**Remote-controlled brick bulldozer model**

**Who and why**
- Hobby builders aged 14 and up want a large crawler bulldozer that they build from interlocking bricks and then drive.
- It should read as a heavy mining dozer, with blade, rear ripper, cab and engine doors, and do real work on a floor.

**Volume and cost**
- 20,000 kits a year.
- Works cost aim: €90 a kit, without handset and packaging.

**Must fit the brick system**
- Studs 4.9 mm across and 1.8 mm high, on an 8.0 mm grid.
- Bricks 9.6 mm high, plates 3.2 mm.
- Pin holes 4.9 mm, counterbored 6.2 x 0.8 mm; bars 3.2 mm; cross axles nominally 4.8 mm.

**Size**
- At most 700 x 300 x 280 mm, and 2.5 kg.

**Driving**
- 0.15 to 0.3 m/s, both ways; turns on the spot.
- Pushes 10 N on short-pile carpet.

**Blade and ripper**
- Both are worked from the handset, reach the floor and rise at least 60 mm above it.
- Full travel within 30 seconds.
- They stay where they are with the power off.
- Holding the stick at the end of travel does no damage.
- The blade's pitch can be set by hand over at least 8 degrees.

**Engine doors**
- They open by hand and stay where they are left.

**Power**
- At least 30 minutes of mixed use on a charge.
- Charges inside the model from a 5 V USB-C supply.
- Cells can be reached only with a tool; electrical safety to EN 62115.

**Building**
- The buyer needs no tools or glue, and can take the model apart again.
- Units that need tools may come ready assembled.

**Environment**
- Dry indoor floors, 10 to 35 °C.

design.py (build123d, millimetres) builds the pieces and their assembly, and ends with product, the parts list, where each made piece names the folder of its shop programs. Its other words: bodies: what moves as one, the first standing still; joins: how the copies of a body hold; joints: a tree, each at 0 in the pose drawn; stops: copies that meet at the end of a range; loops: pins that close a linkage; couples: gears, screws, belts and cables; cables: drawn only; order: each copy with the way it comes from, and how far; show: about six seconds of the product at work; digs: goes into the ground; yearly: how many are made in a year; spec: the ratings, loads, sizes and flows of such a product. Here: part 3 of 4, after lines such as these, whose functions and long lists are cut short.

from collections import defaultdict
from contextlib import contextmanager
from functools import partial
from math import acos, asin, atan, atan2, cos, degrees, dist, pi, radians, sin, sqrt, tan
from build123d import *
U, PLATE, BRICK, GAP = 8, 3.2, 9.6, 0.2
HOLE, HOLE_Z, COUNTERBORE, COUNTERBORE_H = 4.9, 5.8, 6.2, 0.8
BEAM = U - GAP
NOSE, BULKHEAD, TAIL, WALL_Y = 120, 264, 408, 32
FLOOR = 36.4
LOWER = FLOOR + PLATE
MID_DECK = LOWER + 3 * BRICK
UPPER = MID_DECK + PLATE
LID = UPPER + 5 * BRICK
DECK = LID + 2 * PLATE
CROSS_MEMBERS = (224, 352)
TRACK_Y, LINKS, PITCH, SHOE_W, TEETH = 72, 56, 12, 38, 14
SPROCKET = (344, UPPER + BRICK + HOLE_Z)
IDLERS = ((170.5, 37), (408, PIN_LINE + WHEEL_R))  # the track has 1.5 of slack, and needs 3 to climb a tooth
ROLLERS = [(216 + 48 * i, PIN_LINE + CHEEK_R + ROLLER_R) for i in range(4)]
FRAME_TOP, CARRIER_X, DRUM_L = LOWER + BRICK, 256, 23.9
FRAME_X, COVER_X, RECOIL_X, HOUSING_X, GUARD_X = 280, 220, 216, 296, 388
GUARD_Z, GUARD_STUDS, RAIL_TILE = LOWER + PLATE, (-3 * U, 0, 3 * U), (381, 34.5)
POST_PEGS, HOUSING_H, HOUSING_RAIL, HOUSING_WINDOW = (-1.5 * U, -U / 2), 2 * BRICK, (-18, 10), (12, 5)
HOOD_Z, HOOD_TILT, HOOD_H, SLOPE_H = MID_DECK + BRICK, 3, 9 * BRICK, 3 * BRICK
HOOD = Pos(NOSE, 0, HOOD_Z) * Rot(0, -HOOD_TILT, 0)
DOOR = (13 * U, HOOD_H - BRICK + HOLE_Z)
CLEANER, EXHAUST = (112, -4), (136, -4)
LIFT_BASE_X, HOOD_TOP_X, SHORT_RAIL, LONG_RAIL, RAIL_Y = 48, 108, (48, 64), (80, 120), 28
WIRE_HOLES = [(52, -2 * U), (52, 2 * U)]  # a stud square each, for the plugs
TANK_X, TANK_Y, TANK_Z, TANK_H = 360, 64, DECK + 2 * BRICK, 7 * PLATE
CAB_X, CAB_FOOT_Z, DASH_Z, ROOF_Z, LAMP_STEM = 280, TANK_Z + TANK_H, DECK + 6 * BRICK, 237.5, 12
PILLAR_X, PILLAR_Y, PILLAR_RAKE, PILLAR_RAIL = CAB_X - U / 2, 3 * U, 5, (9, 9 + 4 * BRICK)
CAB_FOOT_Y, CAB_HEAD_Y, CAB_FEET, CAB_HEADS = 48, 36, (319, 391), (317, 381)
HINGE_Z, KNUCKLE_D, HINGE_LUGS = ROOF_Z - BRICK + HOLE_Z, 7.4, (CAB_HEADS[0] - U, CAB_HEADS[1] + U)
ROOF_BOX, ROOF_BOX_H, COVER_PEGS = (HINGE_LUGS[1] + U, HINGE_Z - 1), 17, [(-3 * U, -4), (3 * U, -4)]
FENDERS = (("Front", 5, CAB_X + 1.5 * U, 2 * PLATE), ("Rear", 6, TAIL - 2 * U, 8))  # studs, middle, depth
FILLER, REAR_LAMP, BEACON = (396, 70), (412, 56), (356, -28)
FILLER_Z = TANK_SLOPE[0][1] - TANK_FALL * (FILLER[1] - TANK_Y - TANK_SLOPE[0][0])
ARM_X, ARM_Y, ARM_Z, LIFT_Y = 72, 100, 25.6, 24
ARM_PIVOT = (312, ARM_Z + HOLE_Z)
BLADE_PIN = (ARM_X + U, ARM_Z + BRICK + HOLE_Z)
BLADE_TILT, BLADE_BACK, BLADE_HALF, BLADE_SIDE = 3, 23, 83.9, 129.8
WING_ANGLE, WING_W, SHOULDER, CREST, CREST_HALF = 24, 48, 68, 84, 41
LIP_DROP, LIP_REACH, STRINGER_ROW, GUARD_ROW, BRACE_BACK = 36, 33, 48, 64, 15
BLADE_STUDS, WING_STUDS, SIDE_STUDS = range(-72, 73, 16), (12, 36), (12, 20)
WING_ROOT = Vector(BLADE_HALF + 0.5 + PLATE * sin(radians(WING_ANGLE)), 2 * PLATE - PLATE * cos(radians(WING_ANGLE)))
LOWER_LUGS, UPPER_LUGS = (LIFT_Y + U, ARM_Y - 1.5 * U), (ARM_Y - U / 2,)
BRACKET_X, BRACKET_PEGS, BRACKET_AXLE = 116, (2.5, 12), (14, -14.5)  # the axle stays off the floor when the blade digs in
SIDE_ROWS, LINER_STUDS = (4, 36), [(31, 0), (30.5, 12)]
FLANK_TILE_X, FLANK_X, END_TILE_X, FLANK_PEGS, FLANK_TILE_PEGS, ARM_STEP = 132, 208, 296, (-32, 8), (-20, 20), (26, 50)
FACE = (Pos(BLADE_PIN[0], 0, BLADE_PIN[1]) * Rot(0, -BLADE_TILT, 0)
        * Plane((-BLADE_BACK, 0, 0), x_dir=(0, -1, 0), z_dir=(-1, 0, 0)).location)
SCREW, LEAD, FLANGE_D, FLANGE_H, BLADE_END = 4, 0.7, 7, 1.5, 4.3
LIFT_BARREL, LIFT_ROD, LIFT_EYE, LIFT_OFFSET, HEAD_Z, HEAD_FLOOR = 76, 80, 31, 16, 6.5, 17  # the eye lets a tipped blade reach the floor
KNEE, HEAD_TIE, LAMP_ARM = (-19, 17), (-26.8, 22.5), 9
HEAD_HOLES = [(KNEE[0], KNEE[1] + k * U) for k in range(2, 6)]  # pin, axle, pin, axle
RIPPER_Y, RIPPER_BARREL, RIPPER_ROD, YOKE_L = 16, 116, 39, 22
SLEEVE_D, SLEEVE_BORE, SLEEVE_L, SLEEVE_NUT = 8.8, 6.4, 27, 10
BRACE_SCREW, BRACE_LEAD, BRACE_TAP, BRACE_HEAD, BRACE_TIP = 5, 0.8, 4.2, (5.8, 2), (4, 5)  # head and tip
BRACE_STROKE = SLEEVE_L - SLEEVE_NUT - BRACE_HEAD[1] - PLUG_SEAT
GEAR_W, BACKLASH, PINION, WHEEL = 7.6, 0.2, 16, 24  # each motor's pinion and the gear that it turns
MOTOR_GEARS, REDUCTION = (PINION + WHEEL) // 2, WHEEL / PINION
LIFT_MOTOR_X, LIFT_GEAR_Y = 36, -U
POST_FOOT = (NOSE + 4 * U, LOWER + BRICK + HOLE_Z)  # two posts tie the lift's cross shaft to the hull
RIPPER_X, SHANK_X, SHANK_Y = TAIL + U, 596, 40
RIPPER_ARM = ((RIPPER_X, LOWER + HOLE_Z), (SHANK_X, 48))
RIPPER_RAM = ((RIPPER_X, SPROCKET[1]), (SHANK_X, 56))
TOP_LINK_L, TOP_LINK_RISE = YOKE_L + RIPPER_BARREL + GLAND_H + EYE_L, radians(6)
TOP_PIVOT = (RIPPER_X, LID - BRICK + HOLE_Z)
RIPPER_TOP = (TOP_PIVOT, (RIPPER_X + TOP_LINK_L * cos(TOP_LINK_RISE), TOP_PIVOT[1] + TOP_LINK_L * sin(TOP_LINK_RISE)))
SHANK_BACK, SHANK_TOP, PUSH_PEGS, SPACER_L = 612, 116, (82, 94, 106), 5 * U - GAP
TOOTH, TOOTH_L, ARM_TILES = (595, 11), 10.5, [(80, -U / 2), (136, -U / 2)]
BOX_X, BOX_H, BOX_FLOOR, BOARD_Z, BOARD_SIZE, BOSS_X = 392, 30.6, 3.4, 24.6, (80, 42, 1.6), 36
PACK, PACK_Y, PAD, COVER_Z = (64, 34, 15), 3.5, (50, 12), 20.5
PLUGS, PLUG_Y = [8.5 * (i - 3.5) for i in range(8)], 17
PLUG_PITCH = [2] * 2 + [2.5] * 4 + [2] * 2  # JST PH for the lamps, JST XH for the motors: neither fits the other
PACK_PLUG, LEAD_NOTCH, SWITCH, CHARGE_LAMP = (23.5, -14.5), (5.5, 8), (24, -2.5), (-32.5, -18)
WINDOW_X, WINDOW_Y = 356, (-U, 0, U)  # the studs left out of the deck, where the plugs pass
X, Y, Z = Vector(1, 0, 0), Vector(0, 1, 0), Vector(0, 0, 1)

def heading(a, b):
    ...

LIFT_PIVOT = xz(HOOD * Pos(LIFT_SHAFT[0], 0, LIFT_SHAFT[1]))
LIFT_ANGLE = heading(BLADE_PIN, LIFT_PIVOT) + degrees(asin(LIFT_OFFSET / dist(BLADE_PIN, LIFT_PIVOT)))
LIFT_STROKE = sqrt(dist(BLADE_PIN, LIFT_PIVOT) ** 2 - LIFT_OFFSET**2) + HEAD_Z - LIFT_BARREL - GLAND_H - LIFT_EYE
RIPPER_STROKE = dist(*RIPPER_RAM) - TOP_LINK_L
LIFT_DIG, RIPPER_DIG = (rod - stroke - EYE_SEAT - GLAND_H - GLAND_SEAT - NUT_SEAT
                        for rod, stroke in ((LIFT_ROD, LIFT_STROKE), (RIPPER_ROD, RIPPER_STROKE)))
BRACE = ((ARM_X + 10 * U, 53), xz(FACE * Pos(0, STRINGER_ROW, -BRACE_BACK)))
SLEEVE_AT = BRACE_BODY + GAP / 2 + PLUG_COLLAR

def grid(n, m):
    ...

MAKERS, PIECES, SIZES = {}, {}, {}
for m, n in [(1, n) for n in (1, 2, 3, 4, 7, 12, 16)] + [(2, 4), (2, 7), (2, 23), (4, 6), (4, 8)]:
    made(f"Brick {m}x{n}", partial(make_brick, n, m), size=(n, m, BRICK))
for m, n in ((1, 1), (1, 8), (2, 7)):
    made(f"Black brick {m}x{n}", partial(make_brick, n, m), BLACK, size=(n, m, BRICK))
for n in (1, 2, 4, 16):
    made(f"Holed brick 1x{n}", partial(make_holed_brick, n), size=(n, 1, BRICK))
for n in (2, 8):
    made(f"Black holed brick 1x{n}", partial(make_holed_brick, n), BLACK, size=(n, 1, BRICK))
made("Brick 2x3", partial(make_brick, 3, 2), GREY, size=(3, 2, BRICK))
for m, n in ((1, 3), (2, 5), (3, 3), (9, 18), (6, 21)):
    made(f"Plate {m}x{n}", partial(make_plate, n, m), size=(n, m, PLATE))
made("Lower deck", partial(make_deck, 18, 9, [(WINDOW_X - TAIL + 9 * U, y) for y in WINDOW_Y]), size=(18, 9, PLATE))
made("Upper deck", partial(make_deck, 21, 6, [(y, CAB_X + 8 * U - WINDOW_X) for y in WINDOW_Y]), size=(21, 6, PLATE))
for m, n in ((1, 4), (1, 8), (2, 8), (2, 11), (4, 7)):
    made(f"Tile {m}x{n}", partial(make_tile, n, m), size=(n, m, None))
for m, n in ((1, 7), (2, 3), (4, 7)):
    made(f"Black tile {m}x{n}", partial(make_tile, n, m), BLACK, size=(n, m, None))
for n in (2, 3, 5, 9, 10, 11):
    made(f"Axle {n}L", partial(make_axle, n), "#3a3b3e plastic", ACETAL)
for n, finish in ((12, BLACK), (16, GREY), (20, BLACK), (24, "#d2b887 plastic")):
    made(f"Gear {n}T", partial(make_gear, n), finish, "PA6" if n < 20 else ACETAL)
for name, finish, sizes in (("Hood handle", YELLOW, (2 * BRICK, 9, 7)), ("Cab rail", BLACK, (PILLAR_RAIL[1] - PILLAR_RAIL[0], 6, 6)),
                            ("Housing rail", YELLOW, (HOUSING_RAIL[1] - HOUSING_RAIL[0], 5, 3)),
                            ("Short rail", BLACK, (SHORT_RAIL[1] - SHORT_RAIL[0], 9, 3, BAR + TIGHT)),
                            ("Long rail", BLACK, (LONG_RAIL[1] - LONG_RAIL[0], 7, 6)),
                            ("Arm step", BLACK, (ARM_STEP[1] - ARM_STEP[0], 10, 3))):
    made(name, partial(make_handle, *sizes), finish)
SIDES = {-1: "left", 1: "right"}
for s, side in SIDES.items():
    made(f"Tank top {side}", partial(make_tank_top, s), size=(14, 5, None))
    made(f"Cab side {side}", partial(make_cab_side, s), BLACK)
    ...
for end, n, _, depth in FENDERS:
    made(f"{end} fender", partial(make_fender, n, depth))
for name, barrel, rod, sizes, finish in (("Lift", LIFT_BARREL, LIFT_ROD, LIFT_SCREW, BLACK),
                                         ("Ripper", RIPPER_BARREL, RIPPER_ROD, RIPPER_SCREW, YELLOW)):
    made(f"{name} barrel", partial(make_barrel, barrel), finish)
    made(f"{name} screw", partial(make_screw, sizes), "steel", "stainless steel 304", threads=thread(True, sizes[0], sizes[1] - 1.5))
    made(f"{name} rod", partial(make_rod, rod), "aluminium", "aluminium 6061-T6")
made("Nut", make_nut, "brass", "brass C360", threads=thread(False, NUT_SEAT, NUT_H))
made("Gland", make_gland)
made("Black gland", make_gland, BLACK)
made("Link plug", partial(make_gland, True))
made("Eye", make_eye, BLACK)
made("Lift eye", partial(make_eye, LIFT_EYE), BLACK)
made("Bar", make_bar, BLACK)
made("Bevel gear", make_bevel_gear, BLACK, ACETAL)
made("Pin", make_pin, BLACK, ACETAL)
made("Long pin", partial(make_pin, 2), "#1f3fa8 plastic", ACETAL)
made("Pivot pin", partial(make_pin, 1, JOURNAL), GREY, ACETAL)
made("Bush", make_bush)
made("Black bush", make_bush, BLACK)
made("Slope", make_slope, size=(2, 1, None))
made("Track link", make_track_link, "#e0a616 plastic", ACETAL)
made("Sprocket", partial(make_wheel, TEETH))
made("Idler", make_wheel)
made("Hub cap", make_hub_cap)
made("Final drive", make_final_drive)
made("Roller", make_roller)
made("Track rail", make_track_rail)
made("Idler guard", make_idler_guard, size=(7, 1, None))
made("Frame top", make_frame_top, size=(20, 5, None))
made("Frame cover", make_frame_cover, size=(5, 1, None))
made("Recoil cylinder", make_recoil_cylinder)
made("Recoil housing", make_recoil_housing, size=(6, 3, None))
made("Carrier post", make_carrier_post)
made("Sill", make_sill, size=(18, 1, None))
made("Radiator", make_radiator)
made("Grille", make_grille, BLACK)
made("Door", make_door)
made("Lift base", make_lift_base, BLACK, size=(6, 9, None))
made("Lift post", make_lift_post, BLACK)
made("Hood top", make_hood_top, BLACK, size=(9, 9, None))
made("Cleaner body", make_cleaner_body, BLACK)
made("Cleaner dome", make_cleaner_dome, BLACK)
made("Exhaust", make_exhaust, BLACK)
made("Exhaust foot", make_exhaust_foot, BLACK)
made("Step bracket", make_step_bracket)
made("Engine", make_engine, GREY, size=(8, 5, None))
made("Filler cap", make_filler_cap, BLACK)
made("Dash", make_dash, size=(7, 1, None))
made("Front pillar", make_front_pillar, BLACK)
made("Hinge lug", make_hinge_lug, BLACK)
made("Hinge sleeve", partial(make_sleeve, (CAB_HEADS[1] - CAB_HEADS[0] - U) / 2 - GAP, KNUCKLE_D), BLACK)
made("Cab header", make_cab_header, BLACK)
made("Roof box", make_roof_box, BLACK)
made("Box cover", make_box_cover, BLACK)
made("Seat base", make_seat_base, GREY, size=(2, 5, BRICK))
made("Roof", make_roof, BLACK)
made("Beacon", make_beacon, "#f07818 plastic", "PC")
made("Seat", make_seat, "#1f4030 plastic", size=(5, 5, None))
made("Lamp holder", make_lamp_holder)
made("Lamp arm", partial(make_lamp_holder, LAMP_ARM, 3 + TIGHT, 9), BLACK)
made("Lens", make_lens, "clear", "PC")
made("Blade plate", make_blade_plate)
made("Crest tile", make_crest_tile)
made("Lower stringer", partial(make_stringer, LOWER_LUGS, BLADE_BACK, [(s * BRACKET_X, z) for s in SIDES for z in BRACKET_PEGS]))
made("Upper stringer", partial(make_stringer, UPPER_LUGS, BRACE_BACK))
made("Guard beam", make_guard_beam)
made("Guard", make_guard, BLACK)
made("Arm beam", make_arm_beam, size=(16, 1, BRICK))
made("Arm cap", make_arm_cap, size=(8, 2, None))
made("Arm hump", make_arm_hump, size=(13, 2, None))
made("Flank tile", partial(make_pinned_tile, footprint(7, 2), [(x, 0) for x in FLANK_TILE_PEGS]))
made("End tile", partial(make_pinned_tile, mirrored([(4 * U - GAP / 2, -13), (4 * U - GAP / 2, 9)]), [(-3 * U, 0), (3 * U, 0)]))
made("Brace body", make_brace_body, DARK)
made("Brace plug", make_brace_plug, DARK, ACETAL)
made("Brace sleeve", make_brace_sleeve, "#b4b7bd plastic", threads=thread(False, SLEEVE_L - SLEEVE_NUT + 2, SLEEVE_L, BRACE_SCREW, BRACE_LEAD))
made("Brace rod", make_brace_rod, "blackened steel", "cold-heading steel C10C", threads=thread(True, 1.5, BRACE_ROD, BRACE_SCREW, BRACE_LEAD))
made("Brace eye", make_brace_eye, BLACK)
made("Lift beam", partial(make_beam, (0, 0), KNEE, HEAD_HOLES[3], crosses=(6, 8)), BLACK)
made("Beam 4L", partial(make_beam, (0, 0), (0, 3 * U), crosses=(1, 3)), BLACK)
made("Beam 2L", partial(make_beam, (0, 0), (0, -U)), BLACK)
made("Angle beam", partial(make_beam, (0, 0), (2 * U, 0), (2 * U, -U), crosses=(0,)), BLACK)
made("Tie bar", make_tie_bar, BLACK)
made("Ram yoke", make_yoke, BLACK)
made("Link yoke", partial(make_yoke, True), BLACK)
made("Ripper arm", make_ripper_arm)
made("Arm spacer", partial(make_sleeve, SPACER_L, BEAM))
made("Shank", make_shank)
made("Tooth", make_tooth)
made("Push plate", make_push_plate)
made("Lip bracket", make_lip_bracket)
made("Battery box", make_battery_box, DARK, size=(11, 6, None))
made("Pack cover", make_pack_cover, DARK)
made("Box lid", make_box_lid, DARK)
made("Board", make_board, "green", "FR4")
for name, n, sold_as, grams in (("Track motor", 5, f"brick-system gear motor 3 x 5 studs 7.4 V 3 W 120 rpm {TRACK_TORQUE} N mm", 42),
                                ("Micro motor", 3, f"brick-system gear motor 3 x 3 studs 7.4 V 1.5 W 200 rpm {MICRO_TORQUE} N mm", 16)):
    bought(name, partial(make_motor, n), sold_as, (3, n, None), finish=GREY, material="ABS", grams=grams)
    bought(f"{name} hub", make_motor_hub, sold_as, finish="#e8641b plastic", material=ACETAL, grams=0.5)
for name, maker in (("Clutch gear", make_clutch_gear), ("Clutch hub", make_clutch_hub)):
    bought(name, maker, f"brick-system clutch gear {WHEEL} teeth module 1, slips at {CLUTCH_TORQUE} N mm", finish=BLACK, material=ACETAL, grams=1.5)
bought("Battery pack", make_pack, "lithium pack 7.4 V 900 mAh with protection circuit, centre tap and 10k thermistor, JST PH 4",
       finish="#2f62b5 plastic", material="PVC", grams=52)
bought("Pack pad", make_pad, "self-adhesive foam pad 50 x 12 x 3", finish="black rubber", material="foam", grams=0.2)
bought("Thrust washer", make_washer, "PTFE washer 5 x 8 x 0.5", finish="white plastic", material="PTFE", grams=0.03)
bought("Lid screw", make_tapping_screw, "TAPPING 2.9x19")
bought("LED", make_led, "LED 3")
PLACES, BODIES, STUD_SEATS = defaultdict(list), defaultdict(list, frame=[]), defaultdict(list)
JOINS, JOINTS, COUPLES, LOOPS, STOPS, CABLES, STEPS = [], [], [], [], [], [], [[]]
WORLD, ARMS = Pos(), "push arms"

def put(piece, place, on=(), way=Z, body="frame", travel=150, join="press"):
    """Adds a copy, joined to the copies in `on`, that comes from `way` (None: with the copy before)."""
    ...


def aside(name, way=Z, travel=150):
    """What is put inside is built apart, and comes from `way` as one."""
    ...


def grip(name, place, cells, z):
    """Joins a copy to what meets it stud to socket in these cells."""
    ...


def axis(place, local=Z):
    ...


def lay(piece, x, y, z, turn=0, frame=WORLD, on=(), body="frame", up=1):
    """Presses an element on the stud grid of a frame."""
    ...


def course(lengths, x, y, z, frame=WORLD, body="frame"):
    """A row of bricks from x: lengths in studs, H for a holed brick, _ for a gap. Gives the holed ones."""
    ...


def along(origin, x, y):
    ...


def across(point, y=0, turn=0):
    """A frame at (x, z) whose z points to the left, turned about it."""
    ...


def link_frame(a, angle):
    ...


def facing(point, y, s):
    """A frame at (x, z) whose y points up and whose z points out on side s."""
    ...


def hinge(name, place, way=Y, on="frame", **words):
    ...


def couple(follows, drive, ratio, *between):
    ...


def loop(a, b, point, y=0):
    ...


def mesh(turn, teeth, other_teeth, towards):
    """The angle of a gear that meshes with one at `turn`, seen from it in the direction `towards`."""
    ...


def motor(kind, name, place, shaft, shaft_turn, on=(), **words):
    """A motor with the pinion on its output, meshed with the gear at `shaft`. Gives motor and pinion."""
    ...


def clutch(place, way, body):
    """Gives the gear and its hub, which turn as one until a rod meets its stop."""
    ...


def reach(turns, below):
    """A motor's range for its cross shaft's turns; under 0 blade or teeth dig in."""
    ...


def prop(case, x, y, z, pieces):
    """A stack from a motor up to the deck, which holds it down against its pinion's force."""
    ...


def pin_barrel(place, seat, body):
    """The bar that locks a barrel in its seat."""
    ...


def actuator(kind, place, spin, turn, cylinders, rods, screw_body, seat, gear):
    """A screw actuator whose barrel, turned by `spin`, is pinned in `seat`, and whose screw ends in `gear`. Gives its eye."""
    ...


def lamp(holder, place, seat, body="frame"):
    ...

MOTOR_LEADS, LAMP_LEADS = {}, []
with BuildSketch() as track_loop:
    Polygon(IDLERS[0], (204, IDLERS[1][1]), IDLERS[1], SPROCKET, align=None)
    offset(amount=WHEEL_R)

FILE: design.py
TRACK_PINS = [tuple(track_loop.wire().position_at(i / LINKS))[:2] for i in range(LINKS)]
TRACK_JOIN = TRACK_PINS.index(min(TRACK_PINS, key=lambda p: dist(p, (215, 78))))
TRACK_PINS = TRACK_PINS[TRACK_JOIN:] + TRACK_PINS[:TRACK_JOIN]

SPROCKET_TURN = heading(SPROCKET, min(TRACK_PINS, key=lambda p: dist(p, (SPROCKET[0] + 9, SPROCKET[1] + 25))))

def build_hull():
    """Gives the holed bricks that carry the final drives."""
    for x in (NOSE + 9 * U, TAIL - 9 * U):
        lay("Plate 9x18", x, 0, FLOOR)
    members = [lay("Brick 2x23", x, 0, LOWER, 90) for x in CROSS_MEMBERS]
    for k, lengths in enumerate(("12 _2 12 2 _2 4 H4", "H16 16 4", "12 12 12")):
        for s in SIDES:
            course(lengths, NOSE, s * WALL_Y, LOWER + k * BRICK)
        for x in (NOSE + U / 2, TAIL - U / 2):
            lay("Brick 1x7", x, 0, LOWER + k * BRICK, 90)
    lay("Plate 9x18", TAIL - 9 * U, 0, MID_DECK)
    bearings = {}
    for s in SIDES:
        course("2 16", BULKHEAD, s * WALL_Y, UPPER)
        bearings[s], = course("4 H16", BULKHEAD, s * WALL_Y, UPPER + BRICK)
        for k, lengths in enumerate(("16 2", "2 16", "16 H4"), 2):
            course(lengths, BULKHEAD, s * WALL_Y, UPPER + k * BRICK)
    for k in range(6):
        lay("Brick 2x7", CROSS_MEMBERS[0], 0, FRAME_TOP + k * BRICK, 90)
    lay("Engine", CROSS_MEMBERS[0], 0, FRAME_TOP + 6 * BRICK)
    return members, bearings


def build_running_gear(s, members, bearing):
    """Gives the push arm's pivot pin."""
    side, y, out = SIDES[s], s * TRACK_Y, Y * s
    with aside(f"{side} track frame", -Z):
        inner = put("Track rail", across((0, 0), y - s * 2 * U), members)
        for k, centre in enumerate(ROLLERS, 1):
            put("Roller", across(centre, y), way=out, body=f"{side} roller {k}")
            hinge(f"{side} roller {k}", across(centre, y))
        for name, centre in zip((f"{side} front idler", f"{side} rear idler"), IDLERS):
            axle = put("Axle 5L", across(centre, y), way=out, body=name)
            put("Idler", across(centre, y), [axle], out, name)
            hinge(name, across(centre, y))
        outer = put("Track rail", across((0, 0), y + s * 2 * U), members, out)
        # The pin snaps into rail and push arm and is free to turn there; its collar takes the push of fitting the arm.
        pivot = put("Pivot pin", across(ARM_PIVOT, y + s * 2.5 * U), [outer], out, ARMS, join="snap")
    top = lay("Frame top", FRAME_X, y, FRAME_TOP, on=[inner, outer])
    for rail, dy in ((inner, -2 * U), (outer, 2 * U)):
        lay("Idler guard", GUARD_X, y + s * dy, GUARD_Z, on=[rail])
    put("Flank tile", facing(RAIL_TILE, y + s * (2.5 * U + GAP / 2), s), [outer], out)
    z = FRAME_TOP + PLATE
    lay("Black holed brick 1x2", RECOIL_X - 1.5 * U, y, z, 90, on=[top])
    with aside(f"{side} recoil cylinder"):
        brick = lay("Black holed brick 1x2", RECOIL_X - U / 2, y, z, 90, on=[top])
        put("Recoil cylinder", along((RECOIL_X - GAP / 2, y, z + HOLE_Z + PLATE), Y, Z), [brick], X)
    for dy in (-2 * U, 2 * U):
        lay("Frame cover", COVER_X, y + dy, z, on=[top])
    housing = lay("Recoil housing", HOUSING_X, y, z, on=[top])
    put("Housing rail", along((HOUSING_X + sum(HOUSING_RAIL) / 2, y, z + HOUSING_H), X, Z), [housing])
    with aside(f"{side} carrier"):
        centre = (CARRIER_X, z + 2 * BRICK + HOLE_Z)
        put("Carrier post", across((CARRIER_X, z), y - s * 2 * U), [top])
        put("Roller", across(centre, y), way=out, body=f"{side} carrier")
        put("Carrier post", across((CARRIER_X, z), y + s * 2 * U), [top], out)
        hinge(f"{side} carrier", across(centre, y))

    name = f"{side} sprocket"
    pins = [put("Pin", across((SPROCKET[0] + dx, SPROCKET[1]), s * (WALL_Y + U / 2)), [bearing], out, join="snap") for dx in (-U, U)]
    put("Final drive", Plane((SPROCKET[0], s * (WALL_Y + (U + GAP) / 2), SPROCKET[1]), x_dir=X, z_dir=out).location, pins, out, join="snap")
    with aside(f"{side} motor"):
        place = Pos(SPROCKET[0] + s * MOTOR_GEARS, 0, UPPER) * Rot(0, 0, 90 + s * 90)
        case, pinion = motor("Track motor", f"{side} motor", place, SPROCKET, SPROCKET_TURN)
        gear = put(f"Gear {WHEEL}T", across(SPROCKET, s * 3 * U, SPROCKET_TURN), way=out, body=name)
    prop(case, SPROCKET[0] + s * MOTOR_GEARS, s * 2 * U, UPPER + 3 * BRICK, ["Brick 1x3"] * 2)
    axle = put("Axle 9L", across(SPROCKET, s * 7 * U, SPROCKET_TURN), [gear], out, name)
    put("Sprocket", across(SPROCKET, y, SPROCKET_TURN), [axle], out, name)
    put("Hub cap", across(SPROCKET, s * (TRACK_Y + 3.9), SPROCKET_TURN) * Rot(90 + s * 90, 0, 0), [axle], out, name)
    hinge(name, across(SPROCKET, y))
    couple(name, f"{side} motor", -1 / REDUCTION, gear, pinion)
    return pivot


def build_track(s):
    links = []
    for a, b in zip(TRACK_PINS, TRACK_PINS[1:] + TRACK_PINS[:1]):
        run = Vector(a[0] - b[0], 0, a[1] - b[1]).normalized()
        place = Plane(((a[0] + b[0]) / 2, s * TRACK_Y, (a[1] + b[1]) / 2), x_dir=run, z_dir=run.cross(Y)).location
        links.append(put("Track link", place, way=axis(place), travel=60))
    swung = place * Pos(PITCH / 2, 0, 0) * Rot(0, -60, 0)  # the last link hooks on, then swings up into the first one's jaws
    STEPS[-1][-1] = {"put": links[-1:], "turn": {"at": list(swung.position), "axis": list(axis(place, Y)), "angle": -60},
                     "path": [list(axis(swung) * 7), list(Y * s * 150)]}
    JOINS.extend([a, b, "snap"] for a, b in zip(links, links[1:] + links[:1]))


def put_shank(y, on=(), way=Z):
    """A shank with its tooth, which the factory presses on and cements."""
    with aside(f"shank {len(PLACES['Shank']) + 1}", way):
        shank = put("Shank", across((0, 0), y), on, body="carriage")
        put("Tooth", Pos(TOOTH[0], y, TOOTH[1]) * Rot(180, 0, 0), [shank], -Z, "carriage")
    return shank


def build_ripper():
    (arm_angle, ram_angle, top_angle) = (heading(*link) for link in (RIPPER_ARM, RIPPER_RAM, RIPPER_TOP))
    ram, top = link_frame(RIPPER_RAM[0], ram_angle), link_frame(TOP_PIVOT, top_angle)
    rams, rods, shaft = "ripper rams", "ripper rods", "ripper shaft"
    hinge(shaft, across(RIPPER_RAM[0]))
    hinge(rams, across(RIPPER_RAM[0]))
    with aside("ripper drive", X):
        yoke = put("Ram yoke", along(ram.position, Y, axis(ram)), body=rams)
        eyes, geared = [], []
        for s, side in SIDES.items():
            screw, place = f"{side} ripper screw", ram * Pos(0, s * RIPPER_Y, 0)
            bevel = put("Bevel gear", place * Rot(0, 0, 15), way=-axis(ram), body=screw)
            eyes.append(actuator("Ripper", place * Pos(0, 0, YOKE_L) * Rot(180, 0, 0), s * 90, -15, rams, rods, screw, yoke, bevel))
            geared.append(put("Bevel gear", place * Rot(-90, 0, 0), way=-axis(ram), body=shaft))
            couple(screw, shaft, -1 - RIPPER_SWING / RIPPER_TURNS, bevel, geared[-1])
        geared += [put("Bush", across(RIPPER_RAM[0], y, ram_angle), way=-axis(ram), body=shaft) for y in (2 - 3 * U, 2 - U)]
    for k in range(2):
        lay("Plate 3x3", RIPPER_X - MOTOR_GEARS, 2 * U, UPPER + k * PLATE)
    with aside("ripper motor"):
        case, pinion = motor("Micro motor", "ripper motor", Pos(RIPPER_X - MOTOR_GEARS, 2 * U, UPPER + 2 * PLATE),
                             RIPPER_RAM[0], ram_angle, range=reach(RIPPER_TURNS, RIPPER_DIG / RIPPER_STROKE))
        gear, hub = clutch(across(RIPPER_RAM[0], 0, ram_angle), -Y, shaft)
    put("Axle 9L", across(RIPPER_RAM[0], 0, ram_angle), [hub, *geared], -Y, shaft)
    couple(shaft, "ripper motor", -1 / REDUCTION, gear, pinion)
    prop(case, RIPPER_X - MOTOR_GEARS, U, UPPER + 2 * PLATE + 2 * BRICK, ["Plate 1x3", "Brick 1x3", "Brick 1x3"])

    arms = []
    for s, side in SIDES.items():
        with aside(f"{side} ripper arm", X):
            place = across(RIPPER_ARM[0], s * 3 * U, arm_angle)
            arms.append(put("Ripper arm", place, body="ripper"))
            for x, y in ARM_TILES:
                put("Flank tile", place * Pos(x, y, -s * BEAM / 2) * Rot(90 + s * 90, 0, 0), arms[-1:], Y * s, "ripper")
    put("Arm spacer", across(RIPPER_ARM[0]), way=X, body="ripper")
    put("Axle 9L", across(RIPPER_ARM[0], 0, arm_angle), arms, -Y, "ripper")
    hinge("ripper", across(RIPPER_ARM[0]))
    with aside("top links", X):
        yoke, top_eyes = put("Link yoke", along(top.position, Y, axis(top)), body="top links"), []
        for s in SIDES:
            place = top * Pos(0, s * RIPPER_Y, YOKE_L) * Rot(180, 0, 0)
            barrel = put("Ripper barrel", place * Rot(0, 0, s * 90), [yoke], axis(top), "top links")
            pin_barrel(place * Rot(0, 0, s * 90), yoke, "top links")
            plug = put("Link plug", place * Pos(0, 0, -RIPPER_BARREL), [barrel], axis(top), "top links")
            top_eyes.append(put("Eye", place * Pos(0, 0, YOKE_L - TOP_LINK_L), [plug], axis(top), "top links"))
    put("Axle 9L", across(TOP_PIVOT, 0, top_angle), [yoke], -Y, "top links")
    hinge("top links", across(TOP_PIVOT))
    with aside("carriage", X):
        shanks = [put_shank(0)]
        for s in SIDES:
            plate = put("Push plate", along((SHANK_X + 2, s * SHANK_Y / 2, PUSH_PEGS[1]), Y, Z), shanks[:1], Y * s, "carriage")
            shanks.append(put_shank(s * SHANK_Y, [plate], Y * s))
            put("Tile 2x8", along((SHANK_BACK, s * (SHANK_Y + BEAM / 2), SHANK_TOP - 4 * U), Z, X * s), shanks[-1:], Y * s, "carriage")
        put("Tile 2x11", along((SHANK_BACK, 0, SHANK_TOP - U), Y, Z), shanks, X, "carriage")
    bushes = [put("Bush", across(RIPPER_ARM[1], s * (4 * U + dy)), way=-Z, body="carriage") for s in SIDES for dy in (-2, 2)]
    put("Axle 11L", across(RIPPER_ARM[1]), shanks + bushes, -Y, "carriage")
    put("Axle 11L", across(RIPPER_RAM[1], 0, ram_angle), eyes, -Y, rods)
    put("Axle 11L", across(RIPPER_TOP[1], 0, top_angle), top_eyes, -Y, "top links")
    hinge("carriage", across(RIPPER_ARM[1]), on="ripper")
    loop("top links", "carriage", RIPPER_TOP[1])
    loop(rods, "carriage", RIPPER_RAM[1])


def build_hood():
    slopes = []
    for s, side in SIDES.items():
        y, out = s * WALL_Y, Y * s
        grip(lay("Sill", NOSE + 9 * U, y, MID_DECK), HOOD * Pos(9 * U, y, 0), grid(18, 1), 0)
        holed = []
        for k, lengths in enumerate(("3 2 H2 2 7", "2 H2 12", "7 _8 1", "1 H2 3 _8 1", "4 2 _8 1", "2 4 _8 1", "1 _2 2 _8 1", "4")):
            x = (k // 3 + 1) * U
            if k % 3 == 0:
                slopes.append(lay("Slope", x, y, k * BRICK, frame=HOOD))
                grip(slopes[-1], HOOD, [(x + U / 2, y)], k * BRICK + SLOPE_H)
            holed += course(lengths, x + U, y, k * BRICK, HOOD)
            if k == 6:  # a shelf under the lift motor
                lay("Brick 2x4", x + 3 * U, s * 2.5 * U, k * BRICK, 90, HOOD)
        course("4", 4 * U, y, HOOD_H - BRICK, HOOD)
        for end in (-1, 1):  # these carry the door's posts, and a lintel behind the door
            lay("Brick 1x2", DOOR[0] + end * 4.5 * U, y - s * U / 2, HOOD_H - 2 * BRICK, 90, HOOD)
        lay("Brick 1x12", DOOR[0] - U, y - s * U, HOOD_H - BRICK, frame=HOOD)
        with aside(f"{side} door", axis(HOOD)):
            place = HOOD * facing(DOOR, y, s)
            door = put("Door", place, body=f"{side} door")
            for end in (-1, 1):
                post = HOOD * Pos(DOOR[0] + end * 4.5 * U, y, DOOR[1] - HOLE_Z) * Rot(0, 0, 90)
                name = put("Holed brick 1x1", post, way=axis(HOOD, X) * end)
                for level in (0, BRICK):
                    grip(name, post, [(0, 0)], level)
        hinge(f"{side} door", place, axis(HOOD, X) * s, range=[0, 91], holds_by=[door, name])
        put("Hood handle", HOOD * along((5 * U, y + s * BEAM / 2, 2 * BRICK + HOLE_Z), Z, out), holed[1:], out)
        bracket = put("Step bracket", HOOD * along((8 * U, y + s * BEAM, HOLE_Z), X * -s, Z), holed[:1], out)
        lay("Black tile 2x3", 8.5 * U, y + s * (BEAM + U / 2), HOLE_Z + 7, frame=HOOD, on=[bracket])
    radiator = put("Radiator", HOOD, slopes, -axis(HOOD, X))
    put("Grille", HOOD, [radiator], -axis(HOOD, X))
    up = axis(HOOD)
    top = lay("Hood top", HOOD_TOP_X, 0, HOOD_H, frame=HOOD)
    roof = HOOD * Pos(0, 0, HOOD_H + 2 * PLATE)
    for s in SIDES:
        put("Long rail", roof * along((sum(LONG_RAIL) / 2, s * RAIL_Y, 0), X, Z), [top], up)
    body = put("Cleaner body", roof * Pos(CLEANER), [top], up)
    put("Cleaner dome", roof * Pos(*CLEANER, 15), [body], up)
    foot = put("Exhaust foot", roof * Pos(EXHAUST), [top], up)
    put("Exhaust", roof * Pos(*EXHAUST, 1.6) * Rot(0, 0, -75), [foot], up)


def build_head(s, tower, case, body):
    """The beams that are pinned to a gear case. Gives the pins and axles that take the bent beam."""
    out, (inner, middle, outer) = Y * s, (s * (LIFT_Y + dy) for dy in (-U / 2, U / 2, 1.5 * U))

    def at(point, y):
        return tower * across(point, y)

    axles = [put("Axle 3L", at(HEAD_HOLES[1], middle), [case], out, body)]
    beam = put("Beam 4L", at(HEAD_HOLES[0], inner), axles, -out, body)
    axles.append(put("Axle 3L", at(HEAD_HOLES[3], middle), [beam], out, body))
    angle = put("Angle beam", at(HEAD_HOLES[3], middle), axles[1:], out, body)
    x, z = HEAD_HOLES[3]
    pins = [put("Pin", at((x + 2 * U, z - dz), s * LIFT_Y), [angle], -out, body, join="snap") for dz in (0, U)]
    put("Beam 2L", at((x + 2 * U, z), inner), pins, -out, body, join="snap")
    pins = [put("Long pin", at(p, (middle + outer) / 2) * Rot(90 - s * 90, 0, 0), [beam], out, body, join="snap") for p in HEAD_HOLES[::2]]
    JOINS.append([pins[0], case, "snap"])
    return pins, axles


def build_lift():
    """Gives the rods' eyes."""
    tower = link_frame(LIFT_PIVOT, LIFT_ANGLE)
    up, shaft, towers = axis(tower), "lift shaft", "lift cylinders"
    hinge(shaft, tower)
    hinge(towers, tower)
    lean = heading(POST_FOOT, LIFT_PIVOT)
    with aside("lift", axis(HOOD), 220):
        base = lay("Lift base", LIFT_BASE_X, 0, HOOD_H, frame=HOOD)
        for s in SIDES:
            put("Short rail", HOOD * along((sum(SHORT_RAIL) / 2, s * RAIL_Y, HOOD_H + PLATE), X, Z), [base], axis(HOOD))
        gear, hub = clutch(across(LIFT_PIVOT, LIFT_GEAR_Y, LIFT_ANGLE), axis(HOOD), shaft)
        legs = [put("Lift post", across(POST_FOOT, s * LIFT_Y, lean), way=-axis(link_frame(POST_FOOT, lean))) for s in SIDES]
        seats = {s: tower * Pos(0, s * LIFT_Y, 0) * Rot(-90, 0, 0) for s in SIDES}
        bevels = {-1: put("Bevel gear", seats[-1], way=axis(HOOD), body=shaft)}
        axle = put("Axle 10L", across(LIFT_PIVOT, 0, LIFT_ANGLE), [hub, bevels[-1]], -Y, shaft)
        bevels[1] = put("Bevel gear", seats[1], [axle], Y, shaft)
        with aside("lift motor", -axis(HOOD)):
            _, pinion = motor("Micro motor", "lift motor", HOOD * Pos(LIFT_MOTOR_X, LIFT_GEAR_Y + 2 * U, HOOD_H - 2 * BRICK),
                              LIFT_PIVOT, LIFT_ANGLE, [base], range=reach(LIFT_TURNS, LIFT_DIG / LIFT_STROKE))
        couple(shaft, "lift motor", -1 / REDUCTION, gear, pinion)
        heads, eyes, tie = {}, [], []
        with aside("towers", up):
            for s, side in SIDES.items():
                place, upright, screw = tower * Pos(0, s * LIFT_Y, 0), f"{side} lift upright", f"{side} lift screw"
                turn, level = mesh(15, 20, 12, 180), HEAD_FLOOR + U / 2
                with aside(f"{side} tower", Y * s):
                    case = put(f"Gear case {side}", place * Rot(90, 0, 0), tie, body=towers)
                    small = put("Gear 12T", place * Pos(-LIFT_OFFSET, 0, level) * Rot(0, 0, turn), way=Y, body=screw)
                    large = put("Gear 20T", place * Pos(0, 0, level) * Rot(0, 0, 15), way=axis(tower, X), body=upright)
                    stem = put("Axle 5L", place * Pos(0, 0, 3 * U) * Rot(0, 0, 15), [large], -up, upright)
                    bevel = put("Bevel gear", place * Rot(0, 0, 15), [stem], -up, upright)
                    put("Black bush", place * Pos(0, 0, level + U + GAP) * Rot(0, 0, 15), [stem], up, upright)
                    eyes.append(actuator("Lift", place * Pos(-LIFT_OFFSET, 0, HEAD_Z), 0, turn, towers, "lift rods", screw, case, small))
                    heads[s] = build_head(s, tower, case, towers)
                hinge(upright, place * Pos(0, 0, 2 * U), up, towers)
                couple(upright, shaft, -1 - LIFT_SWING / LIFT_TURNS, bevel, bevels[s])
                couple(screw, upright, 20 / 12, small, large)
                tie = tie or [put("Tie bar", tower * across(HEAD_TIE), [case], Y, towers)]
        for s, (pins, axles) in heads.items():
            beam = put("Lift beam", tower * across((0, 0), s * (LIFT_Y + 1.5 * U)), pins, Y * s, towers, join="snap")
            JOINS.extend([beam, axle, "press"] for axle in axles)
            centre = (tower * across(HEAD_HOLES[2], s * (LIFT_Y + 2 * U - GAP / 2 + LAMP_ARM))).position
            lamp("Lamp arm", Plane(centre, x_dir=Y * -s, z_dir=-X).location, pins[1], towers)
    put("Axle 9L", across(POST_FOOT, 0, lean), legs, -Y)
    return eyes


BOX = Pos(BOX_X, 0, DECK) * Rot(0, 0, 90)


def build_roof(pillars):
    """The side frames hang on two axles between the roof's lugs."""
    lugs = {}
    with aside("roof"):
        roof = put("Roof", Pos(0, 0, ROOF_Z), pillars)
        put("Cab header", Pos(0, 0, ROOF_Z - 2 * PLATE), [roof], -Z)
        header = lay("Black holed brick 1x8", HINGE_LUGS[1], 0, ROOF_Z - BRICK, 90, on=[roof], up=-1)
        for s in SIDES:
            lugs[s] = [put("Hinge lug", along((x, s * CAB_HEAD_Y, HINGE_Z), Y, Z), [roof], -Z) for x in HINGE_LUGS]
        put("Beacon", Pos(*BEACON, ROOF_Z + PLATE), [roof])
    middle, reach = sum(CAB_HEADS) / 2, (CAB_HEADS[1] - CAB_HEADS[0] - U) / 4
    for s in SIDES:
        for dx in (-reach, reach):
            put("Hinge sleeve", along((middle + dx, s * CAB_HEAD_Y, HINGE_Z), Y, Z), way=Y * s)
        put("Axle 10L", along((middle, s * CAB_HEAD_Y, HINGE_Z), Y, Z), lugs[s], X)
    x, z = ROOF_BOX
    pins = [put("Pin", along((x - U / 2, s * 2 * U, HINGE_Z), Y, Z), [header], X, join="snap") for s in SIDES]
    box = put("Roof box", along((x, 0, z), Y, Z), pins, X, join="snap")
    put("Box cover", along((x + BEAM / 2, 0, z), Z, -Y), [box], X)

def build_cab():
    lay("Lower deck", TAIL - 9 * U, 0, LID)
    under = DECK - PLATE
    for (end, _, x, _), middle, way in zip(FENDERS, (CAB_X + 2 * U, TAIL - 2 * U), (X, -X)):
        with aside(f"{end} deck"):
            plate = lay("Plate 6x21", middle, 0, under, 90)
            for s in SIDES:
                put(f"{end} fender", Plane((x, s * 7.5 * U, under), x_dir=way, z_dir=-Z).location, [plate], -Z)
    lay("Upper deck", CAB_X + 8 * U, 0, under, 90)
    for k in range(5):
        lay("Brick 1x7", BULKHEAD + U / 2, 0, under + k * BRICK, 90)
    lay("Black tile 1x7", BULKHEAD + U / 2, 0, under + 5 * BRICK, 90)
    for k in range(5):
        lay("Brick 1x7", PILLAR_X, 0, DECK + k * BRICK, 90)
    dash = lay("Dash", PILLAR_X, 0, DASH_Z - BRICK, 90)
    lay("Black tile 1x7", PILLAR_X + U, 0, DECK, 90)
    lay("Black tile 4x7", CAB_X + 3 * U, 0, DECK, 90)
    lay("Black brick 2x7", CAB_X + 6 * U, 0, DECK, 90)
    lay("Brick 2x3", CAB_X + 6 * U, 0, DECK + BRICK, 90)
    lay("Seat base", CAB_X + 6 * U, 0, DECK + 2 * BRICK)
    lay("Seat", CAB_X + 6.5 * U, 0, DECK + 3 * BRICK)
    with aside("battery box"):
        box = lay("Battery box", BOX_X, 0, DECK, 90)
        pack = put("Battery pack", BOX * Pos(0, PACK_Y, BOX_FLOOR), [box], join="rests")
        put("Pack pad", BOX * Pos(0, PACK_Y, BOX_FLOOR + PACK[2]), [pack], join="glue")
        put("Pack cover", BOX * Pos(0, 0, COVER_Z))
        put("Board", BOX * Pos(0, 0, BOARD_Z))
        put("Box lid", BOX * Pos(0, 0, BOX_H))
        for x in (-BOSS_X, BOSS_X):
            put("Lid screw", BOX * Pos(x, 0, BOX_H + 1.6))
    pillars = []
    for s, side in SIDES.items():
        lay("Tile 4x7", CAB_X + U, s * 7 * U, DECK, 90)
        for k, way in enumerate((1, -1)):
            lay("Brick 4x6", TANK_X - way * 4 * U, s * (TANK_Y + U / 2), DECK + k * BRICK)
            lay("Brick 4x8", TANK_X + way * 3 * U, s * (TANK_Y + U / 2), DECK + k * BRICK)
            brick = lay("Black brick 1x8", TANK_X - 3 * U, s * CAB_FOOT_Y, DECK + k * BRICK)
        for k in range(2):
            brick = put("Black brick 1x1", Pos(TANK_X - 6.5 * U, s * CAB_FOOT_Y, TANK_Z + k * BRICK), [brick])
        tank = lay(f"Tank top {side}", TANK_X, s * TANK_Y, TANK_Z)
        put("Filler cap", Pos(FILLER[0], s * FILLER[1], TANK_Z + FILLER_Z) * Rot(0, 0, 90 - s * 90), [tank])
        lamp("Lamp holder", Plane((REAR_LAMP[0], s * REAR_LAMP[1], CAB_FOOT_Z + LAMP_STEM), x_dir=-Z, z_dir=X).location, tank)
        with aside(f"{side} front pillar"):
            place = across((PILLAR_X, DASH_Z), s * PILLAR_Y, -PILLAR_RAKE)
            pillars.append(put("Front pillar", place, [dash]))
            put("Cab rail", place * Pos(-3.4, sum(PILLAR_RAIL) / 2, 0) * Rot(0, 0, 90), pillars[-1:], -axis(place, X))
        put(f"Cab side {side}", WORLD, [tank])
    build_roof(pillars)


def build_side_plate(s, stringers):
    side, out, place = SIDES[s], Y * s, FACE * along((-s * BLADE_SIDE, 0, 0), Z * s, Y)
    plate = put(f"Side plate {side}", place, stringers, body="blade")
    put(f"Side liner {side}", place * Rot(0, 180, 0), [plate], -out, "blade")
    (rear, front), (low, high) = SIDE_STUDS, SIDE_ROWS
    for piece, x, y, turn in (("Tile 1x8", rear, (low + high) / 2, 90), ("Tile 1x4", front, low, 90),
                              (f"Wedge tile {side}", front, high, 0), (f"Wedge tile {side}", front + U, low, 0)):
        put(piece, place * Pos(s * x, y, PLATE) * Rot(0, 0, turn), [plate], out, "blade")


def build_brace(s, beam):
    """Turning both sleeves draws the rods in and tips the blade back; the threads lock themselves (lead angle 3.3 degrees)."""
    side, out, angle = SIDES[s], Y * s, heading(*BRACE)
    body, sleeves, rods = (f"{side} {name}" for name in ("brace", "brace sleeve", "brace rod"))
    y = s * (ARM_Y + U / 2)
    pin = put("Pivot pin", across(BRACE[0], s * ARM_Y, angle), [beam], out, ARMS, join="snap")
    line = Pos(0, y, 0) * link_frame(BRACE[0], angle)
    ahead, place = axis(line), line * Pos(0, 0, SLEEVE_AT)
    with aside(body, out):
        sleeve = put("Brace sleeve", place, body=sleeves)
        rod = put("Brace rod", place * Pos(0, 0, SLEEVE_L - SLEEVE_NUT), way=-ahead, body=rods)
        plug = put("Brace plug", place, [sleeve], -ahead, sleeves)
        eye = put("Brace eye", across(BRACE[1], y, angle + 180), [rod], ahead, rods)
        put("Brace body", across(BRACE[0], y, angle), [plug, pin], -ahead, body, join="snap")
    bush = put("Bush", across(BRACE[1], s * (UPPER_LUGS[0] - 5.3), angle), way=axis(FACE, Y), body=rods)
    put("Axle 3L", across(BRACE[1], s * UPPER_LUGS[0], angle), [eye, bush], out, rods)
    hinge(body, across(BRACE[0], y), on=ARMS)
    JOINTS.append({"name": rods, "type": "slide", "on": body, "moves": rods, "at": list(place.position),
                   "axis": list(-ahead), "range": [0, BRACE_STROKE], "holds_by": [rod, sleeve]})
    STOPS.extend([{"joint": rods, "at": 0, "between": [rod, sleeve]}, {"joint": rods, "at": BRACE_STROKE, "between": [rod, plug]}])
    if s < 0:
        hinge(sleeves, place, ahead, body, range=[0, BRACE_TURNS])
        couple(rods, sleeves, BRACE_LEAD / 360, rod, sleeve)
    else:
        hinge(sleeves, place, ahead, body)
        couple(sleeves, rods, 360 / BRACE_LEAD, sleeve, rod)
    loop(rods, "blade", BRACE[1], y)


def build_arm(s, pivot, lower):
    side, y, out, top = SIDES[s], s * ARM_Y, Y * s, ARM_Z + 2 * BRICK
    inner, outer, flank = y - s * U / 2, y + s * U / 2, y + s * (U - GAP / 2)
    pin = put("Pivot pin", across(BLADE_PIN, y - s * U), [lower], out, "blade", join="snap")
    with aside(f"{side} arm", out):
        for k in range(3):
            lay("Brick 2x7", ARM_X + (7.5 + 7 * k) * U, y, ARM_Z, body=ARMS)
        JOINS.append([*course("3 H4", ARM_X + 25 * U, inner, ARM_Z, body=ARMS), pivot, "snap"])
        course("7", ARM_X + 25 * U, outer, ARM_Z, body=ARMS)
        beam = lay("Arm beam", ARM_X + 8 * U, inner, ARM_Z + BRICK, body=ARMS)
        JOINS.append([beam, pin, "snap"])
        course("16", ARM_X + 16 * U, inner, ARM_Z + BRICK, body=ARMS)
        holed = course("H16 4 H4 H4", ARM_X + 4 * U, outer, ARM_Z + BRICK, body=ARMS)
        lay("Plate 2x5", ARM_X + 6.5 * U, y, ARM_Z - PLATE, body=ARMS, up=-1)
        put(f"Arm nose {side}", facing(BLADE_PIN, y - s * GAP / 2, s), [beam], out, ARMS)
        for piece, k, turn in (("Arm cap", 4, 0), ("Arm hump", 17.5, 0), ("Arm cap", 28, 180)):
            lay(piece, ARM_X + k * U, y, top, turn, body=ARMS)
        put("Flank tile", facing((FLANK_TILE_X, BLADE_PIN[1]), flank, s), holed[:1], out, ARMS)
        panel = put(f"Arm flank {side}", facing((FLANK_X, BLADE_PIN[1]), flank, s), holed[:1], out, ARMS)
        put("End tile", facing((END_TILE_X, BLADE_PIN[1]), flank, s), holed[1:], out, ARMS)
        put("Arm step", along((FLANK_X + sum(ARM_STEP) / 2, flank + s * PLATE, BLADE_PIN[1]), X, out), [panel], out, ARMS)
    build_brace(s, beam)


def build_blade(eyes, pivots):
    ahead, blade = axis(FACE), "blade"
    with aside(blade, -X):
        plate = put("Blade plate", FACE, body=blade)
        for x in (-7 * U, 0, 7 * U):
            for y in (1.5 * U, 5.5 * U):
                put("Tile 4x7", FACE * Pos(x, y, PLATE), [plate], ahead, blade)
        put("Crest tile", FACE * Pos(0, 0, PLATE), [plate], ahead, blade)
        lower, upper, beam = (put(piece, FACE * Pos(0, y, 0) * Rot(90, 0, 0), [plate], -ahead, blade)
                              for piece, y in (("Lower stringer", 0), ("Upper stringer", STRINGER_ROW), ("Guard beam", GUARD_ROW)))
        put("Guard", FACE * Pos(0, 0, -U / 2), [beam], axis(FACE, Y), blade)
        for s, side in SIDES.items():
            with aside(f"{side} lip bracket", -axis(FACE, Y)):
                place = FACE * along((-s * BRACKET_X, 0, 0), Z, Y)
                bracket = put("Lip bracket", place, [lower], body=blade)
                put("Axle 2L", place * Pos(*BRACKET_AXLE, -s * U / 2), [bracket], Y * s, blade)
            wing = FACE * Pos(-s * WING_ROOT.X, 0, WING_ROOT.Y) * Rot(0, s * WING_ANGLE, 0)
            put(f"Wing {side}", wing, [lower, upper], axis(wing), blade)
            with aside(f"{side} side plate", Y * s):
                build_side_plate(s, [lower, upper])
    put("Axle 9L", across(BLADE_PIN, 0, LIFT_ANGLE), eyes, -Y, "lift rods")
    loop("lift rods", blade, BLADE_PIN)
    hinge(ARMS, across(ARM_PIVOT))
    hinge(blade, across(BLADE_PIN), on=ARMS)
    for s in SIDES:
        build_arm(s, pivots[s], lower)


def wire(path, first, end_body="frame"):
    """The plugs on the wires aren't drawn."""
    ways = [first, first] + [(b - a).normalized() for a, b in zip(path[1:], path[3:] + path[-1:])]
    bodies = ["frame"] * (len(path) - 2) + [end_body] * 2
    CABLES.append({"d": 1.1, "finish": "black rubber", "through": [[b, list(p), list(w)] for b, p, w in zip(bodies, path, ways)]})


def lead(plug, *points, spread=Y, end_body="frame"):
    """Both wires from a socket on the board through the points."""
    for pole in (-1, 1):
        start = (BOX * Pos(PLUGS[plug] + pole * PLUG_PITCH[plug] / 2, PLUG_Y, BOARD_Z + BOARD_SIZE[2])).position
        wire([start, start + Z * 11] + [Vector(p) + spread * (pole * 1.25 if p is points[-1] else pole * 0.6) for p in points], Z, end_body)


def wire_up():
    def below_deck(y):
        return (364, y, DECK + 41), (WINDOW_X, y * 0.75, DECK + 8), (WINDOW_X, y * 0.75, LID - 5)

    def forward(y, hole):
        return ((304, y * 0.75, 110), (BULKHEAD, 1.8 * y, 110), (226, 2 * y, 128),
                *[(HOOD * Pos(hole[0] + dx, hole[1], HOOD_H + dz)).position for dx, dz in ((12, -12), (1, -5), (0, 6))])

    for plug, y, name, bends in ((2, -4, "left motor", []), (3, -4, "right motor", []), (5, 4, "ripper motor", [(380, 6, 110), (380, 22, 108)])):
        end = MOTOR_LEADS[name].position
        lead(plug, *below_deck(y), *bends, end + Z * 7, end)
    end = MOTOR_LEADS["lift motor"].position
    lead(4, *below_deck(4), *forward(12, WIRE_HOLES[1]), end + Vector(3, 0, 5), end)
    for plug, y, end, hole in zip((1, 6), (-12, 12), LAMP_LEADS[:2], WIRE_HOLES):
        lead(plug, *below_deck(y), *forward(y, hole), end.position + Vector(9, -y / 3, -16), end.position + Vector(5, 0, -3), end.position, end_body="lift cylinders")
    for plug, s, end in zip((0, 7), SIDES, LAMP_LEADS[2:]):
        lead(plug, (404, s * 36, 164), (413, s * 46, 170), (402, s * 53, 170), end.position - X * 4, end.position, spread=Z)
    x, y = PACK_PLUG
    for dy in (-3, -1, 1, 3):  # the pack's two poles, its thermistor and its centre tap
        path = ((x, y + dy, BOARD_Z + BOARD_SIZE[2]), (x, y + dy, 28.5), (34, y + dy - 2, 28.5), (37.5, y + dy - 3, 24),
                (37.5, y + dy - 3, 17), (36, dy - 8, 11), (PACK[0] / 2, dy - 8, 10))
        wire([(BOX * Pos(p)).position for p in path], Z)


# The bevel gears are 1 : 1. The cylinders' swing about the cross shafts adds to their turns, and is spread over their ratio
LIFT_SWING, RIPPER_SWING = 6, -24
LIFT_TURNS, RIPPER_TURNS = LIFT_STROKE / LEAD * 360 * 12 / 20 - LIFT_SWING, RIPPER_STROKE / LEAD * 360 - RIPPER_SWING
BRACE_TURNS = BRACE_STROKE / BRACE_LEAD * 360
members, bearings = build_hull()
build_ripper()
build_hood()
lift_eyes = build_lift()
pivots = {s: build_running_gear(s, members, bearings[s]) for s in SIDES}
for s in SIDES:
    build_track(s)
build_cab()
build_blade(lift_eyes, pivots)
wire_up()

DRIVING = {f"{side} {joint}": turn for side in SIDES.values() for joint, turn in (
    ("motor", 540), ("front idler", -360), ("rear idler", -360), ("carrier", -1080), *[(f"roller {k}", -1080) for k in range(1, 5)])}

def copies(name):
    piece = MAKERS[name]()
    return [place * piece for place in PLACES[name]]


if __name__ == "__main__":
    assembly = Compound(children=[
        *copies("Plate 9x18"),  # Plate 9x18
        *copies("Brick 2x23"),  # Brick 2x23
        *copies("Brick 1x12"),  # Brick 1x12
        *copies("Brick 1x2"),  # Brick 1x2
        *copies("Brick 1x4"),  # Brick 1x4
        *copies("Holed brick 1x4"),  # Holed brick 1x4
        *copies("Brick 1x7"),  # Brick 1x7
        *copies("Holed brick 1x16"),  # Holed brick 1x16
        *copies("Brick 1x16"),  # Brick 1x16
        *copies("Brick 2x7"),  # Brick 2x7
        *copies("Engine"),  # Engine
        *copies("Ram yoke"),  # Ram yoke
        *copies("Bevel gear"),  # Bevel gear
        *copies("Thrust washer"),  # Thrust washer
        *copies("Ripper barrel"),  # Ripper barrel
        *copies("Ripper screw"),  # Ripper screw
        *copies("Nut"),  # Nut
        *copies("Ripper rod"),  # Ripper rod
        *copies("Gland"),  # Gland
        *copies("Eye"),  # Eye
        *copies("Bar"),  # Bar
        *copies("Bush"),  # Bush
        *copies("Plate 3x3"),  # Plate 3x3
        *copies("Micro motor"),  # Micro motor
        *copies("Micro motor hub"),  # Micro motor hub
        *copies("Axle 2L"),  # Axle 2L
        *copies("Gear 16T"),  # Gear 16T
        *copies("Clutch gear"),  # Clutch gear
        *copies("Clutch hub"),  # Clutch hub
        *copies("Axle 9L"),  # Axle 9L
        *copies("Plate 1x3"),  # Plate 1x3
        *copies("Brick 1x3"),  # Brick 1x3
        *copies("Ripper arm"),  # Ripper arm
        *copies("Flank tile"),  # Flank tile
        *copies("Arm spacer"),  # Arm spacer
        *copies("Link yoke"),  # Link yoke
        *copies("Link plug"),  # Link plug
        *copies("Shank"),  # Shank
        *copies("Push plate"),  # Push plate
        *copies("Tile 2x8"),  # Tile 2x8
        *copies("Tile 2x11"),  # Tile 2x11
        *copies("Tooth"),  # Tooth
        *copies("Axle 11L"),  # Axle 11L
        *copies("Sill"),  # Sill
        *copies("Slope"),  # Slope
        *copies("Holed brick 1x2"),  # Holed brick 1x2
        *copies("Brick 1x1"),  # Brick 1x1
        *copies("Brick 2x4"),  # Brick 2x4
        *copies("Door"),  # Door
        *copies("Holed brick 1x1"),  # Holed brick 1x1
        *copies("Hood handle"),  # Hood handle
        *copies("Step bracket"),  # Step bracket
        *copies("Black tile 2x3"),  # Black tile 2x3
        *copies("Radiator"),  # Radiator
        *copies("Grille"),  # Grille
        *copies("Hood top"),  # Hood top
        *copies("Long rail"),  # Long rail
        *copies("Cleaner body"),  # Cleaner body
        *copies("Cleaner dome"),  # Cleaner dome
        *copies("Exhaust foot"),  # Exhaust foot
        *copies("Exhaust"),  # Exhaust
        *copies("Lift base"),  # Lift base
        *copies("Short rail"),  # Short rail
        *copies("Lift post"),  # Lift post
        *copies("Axle 10L"),  # Axle 10L
        *copies("Gear case left"),  # Gear case left
        *copies("Gear 12T"),  # Gear 12T
        *copies("Gear 20T"),  # Gear 20T
        *copies("Axle 5L"),  # Axle 5L
        *copies("Black bush"),  # Black bush
        *copies("Lift barrel"),  # Lift barrel
        *copies("Lift screw"),  # Lift screw
        *copies("Lift rod"),  # Lift rod
        *copies("Black gland"),  # Black gland
        *copies("Lift eye"),  # Lift eye
        *copies("Axle 3L"),  # Axle 3L
        *copies("Beam 4L"),  # Beam 4L
        *copies("Angle beam"),  # Angle beam
        *copies("Pin"),  # Pin
        *copies("Beam 2L"),  # Beam 2L
        *copies("Long pin"),  # Long pin
        *copies("Tie bar"),  # Tie bar
        *copies("Gear case right"),  # Gear case right
        *copies("Lift beam"),  # Lift beam
        *copies("Lamp arm"),  # Lamp arm
        *copies("LED"),  # LED
        *copies("Lens"),  # Lens
        *copies("Track rail"),  # Track rail
        *copies("Roller"),  # Roller
        *copies("Idler"),  # Idler
        *copies("Pivot pin"),  # Pivot pin
        *copies("Frame top"),  # Frame top
        *copies("Idler guard"),  # Idler guard
        *copies("Black holed brick 1x2"),  # Black holed brick 1x2
        *copies("Recoil cylinder"),  # Recoil cylinder
        *copies("Frame cover"),  # Frame cover
        *copies("Recoil housing"),  # Recoil housing
        *copies("Housing rail"),  # Housing rail
        *copies("Carrier post"),  # Carrier post
        *copies("Final drive"),  # Final drive
        *copies("Track motor"),  # Track motor
        *copies("Track motor hub"),  # Track motor hub
        *copies("Gear 24T"),  # Gear 24T
        *copies("Sprocket"),  # Sprocket
        *copies("Hub cap"),  # Hub cap
        *copies("Track link"),  # Track link
        *copies("Lower deck"),  # Lower deck
        *copies("Plate 6x21"),  # Plate 6x21
        *copies("Front fender"),  # Front fender
        *copies("Rear fender"),  # Rear fender
        *copies("Upper deck"),  # Upper deck
        *copies("Black tile 1x7"),  # Black tile 1x7
        *copies("Dash"),  # Dash
        *copies("Black tile 4x7"),  # Black tile 4x7
        *copies("Black brick 2x7"),  # Black brick 2x7
        *copies("Brick 2x3"),  # Brick 2x3
        *copies("Seat base"),  # Seat base
        *copies("Seat"),  # Seat
        *copies("Battery box"),  # Battery box
        *copies("Battery pack"),  # Battery pack
        *copies("Pack pad"),  # Pack pad
        *copies("Pack cover"),  # Pack cover
        *copies("Board"),  # Board
        *copies("Box lid"),  # Box lid
        *copies("Lid screw"),  # Lid screw
        *copies("Tile 4x7"),  # Tile 4x7
        *copies("Brick 4x6"),  # Brick 4x6
        *copies("Brick 4x8"),  # Brick 4x8
        *copies("Black brick 1x8"),  # Black brick 1x8
        *copies("Black brick 1x1"),  # Black brick 1x1
        *copies("Tank top left"),  # Tank top left
        *copies("Filler cap"),  # Filler cap
        *copies("Lamp holder"),  # Lamp holder
        *copies("Front pillar"),  # Front pillar
        *copies("Cab rail"),  # Cab rail
        *copies("Cab side left"),  # Cab side left
        *copies("Tank top right"),  # Tank top right
        *copies("Cab side right"),  # Cab side right
        *copies("Roof"),  # Roof
        *copies("Cab header"),  # Cab header
        *copies("Black holed brick 1x8"),  # Black holed brick 1x8
        *copies("Hinge lug"),  # Hinge lug
        *copies("Beacon"),  # Beacon
        *copies("Hinge sleeve"),  # Hinge sleeve
        *copies("Roof box"),  # Roof box
        *copies("Box cover"),  # Box cover
        *copies("Blade plate"),  # Blade plate
        *copies("Crest tile"),  # Crest tile
        *copies("Lower stringer"),  # Lower stringer
        *copies("Upper stringer"),  # Upper stringer
        *copies("Guard beam"),  # Guard beam
        *copies("Guard"),  # Guard
        *copies("Lip bracket"),  # Lip bracket
        *copies("Wing left"),  # Wing left
        *copies("Side plate left"),  # Side plate left
        *copies("Side liner left"),  # Side liner left
        *copies("Tile 1x8"),  # Tile 1x8
        *copies("Tile 1x4"),  # Tile 1x4
        *copies("Wedge tile left"),  # Wedge tile left
        *copies("Wing right"),  # Wing right
        *copies("Side plate right"),  # Side plate right
        *copies("Side liner right"),  # Side liner right
        *copies("Wedge tile right"),  # Wedge tile right
        *copies("Arm beam"),  # Arm beam
        *copies("Plate 2x5"),  # Plate 2x5
        *copies("Arm nose left"),  # Arm nose left
        *copies("Arm cap"),  # Arm cap
        *copies("Arm hump"),  # Arm hump
        *copies("Arm flank left"),  # Arm flank left
        *copies("End tile"),  # End tile
        *copies("Arm step"),  # Arm step
        *copies("Brace sleeve"),  # Brace sleeve
        *copies("Brace rod"),  # Brace rod
        *copies("Brace plug"),  # Brace plug
        *copies("Brace eye"),  # Brace eye
        *copies("Brace body"),  # Brace body
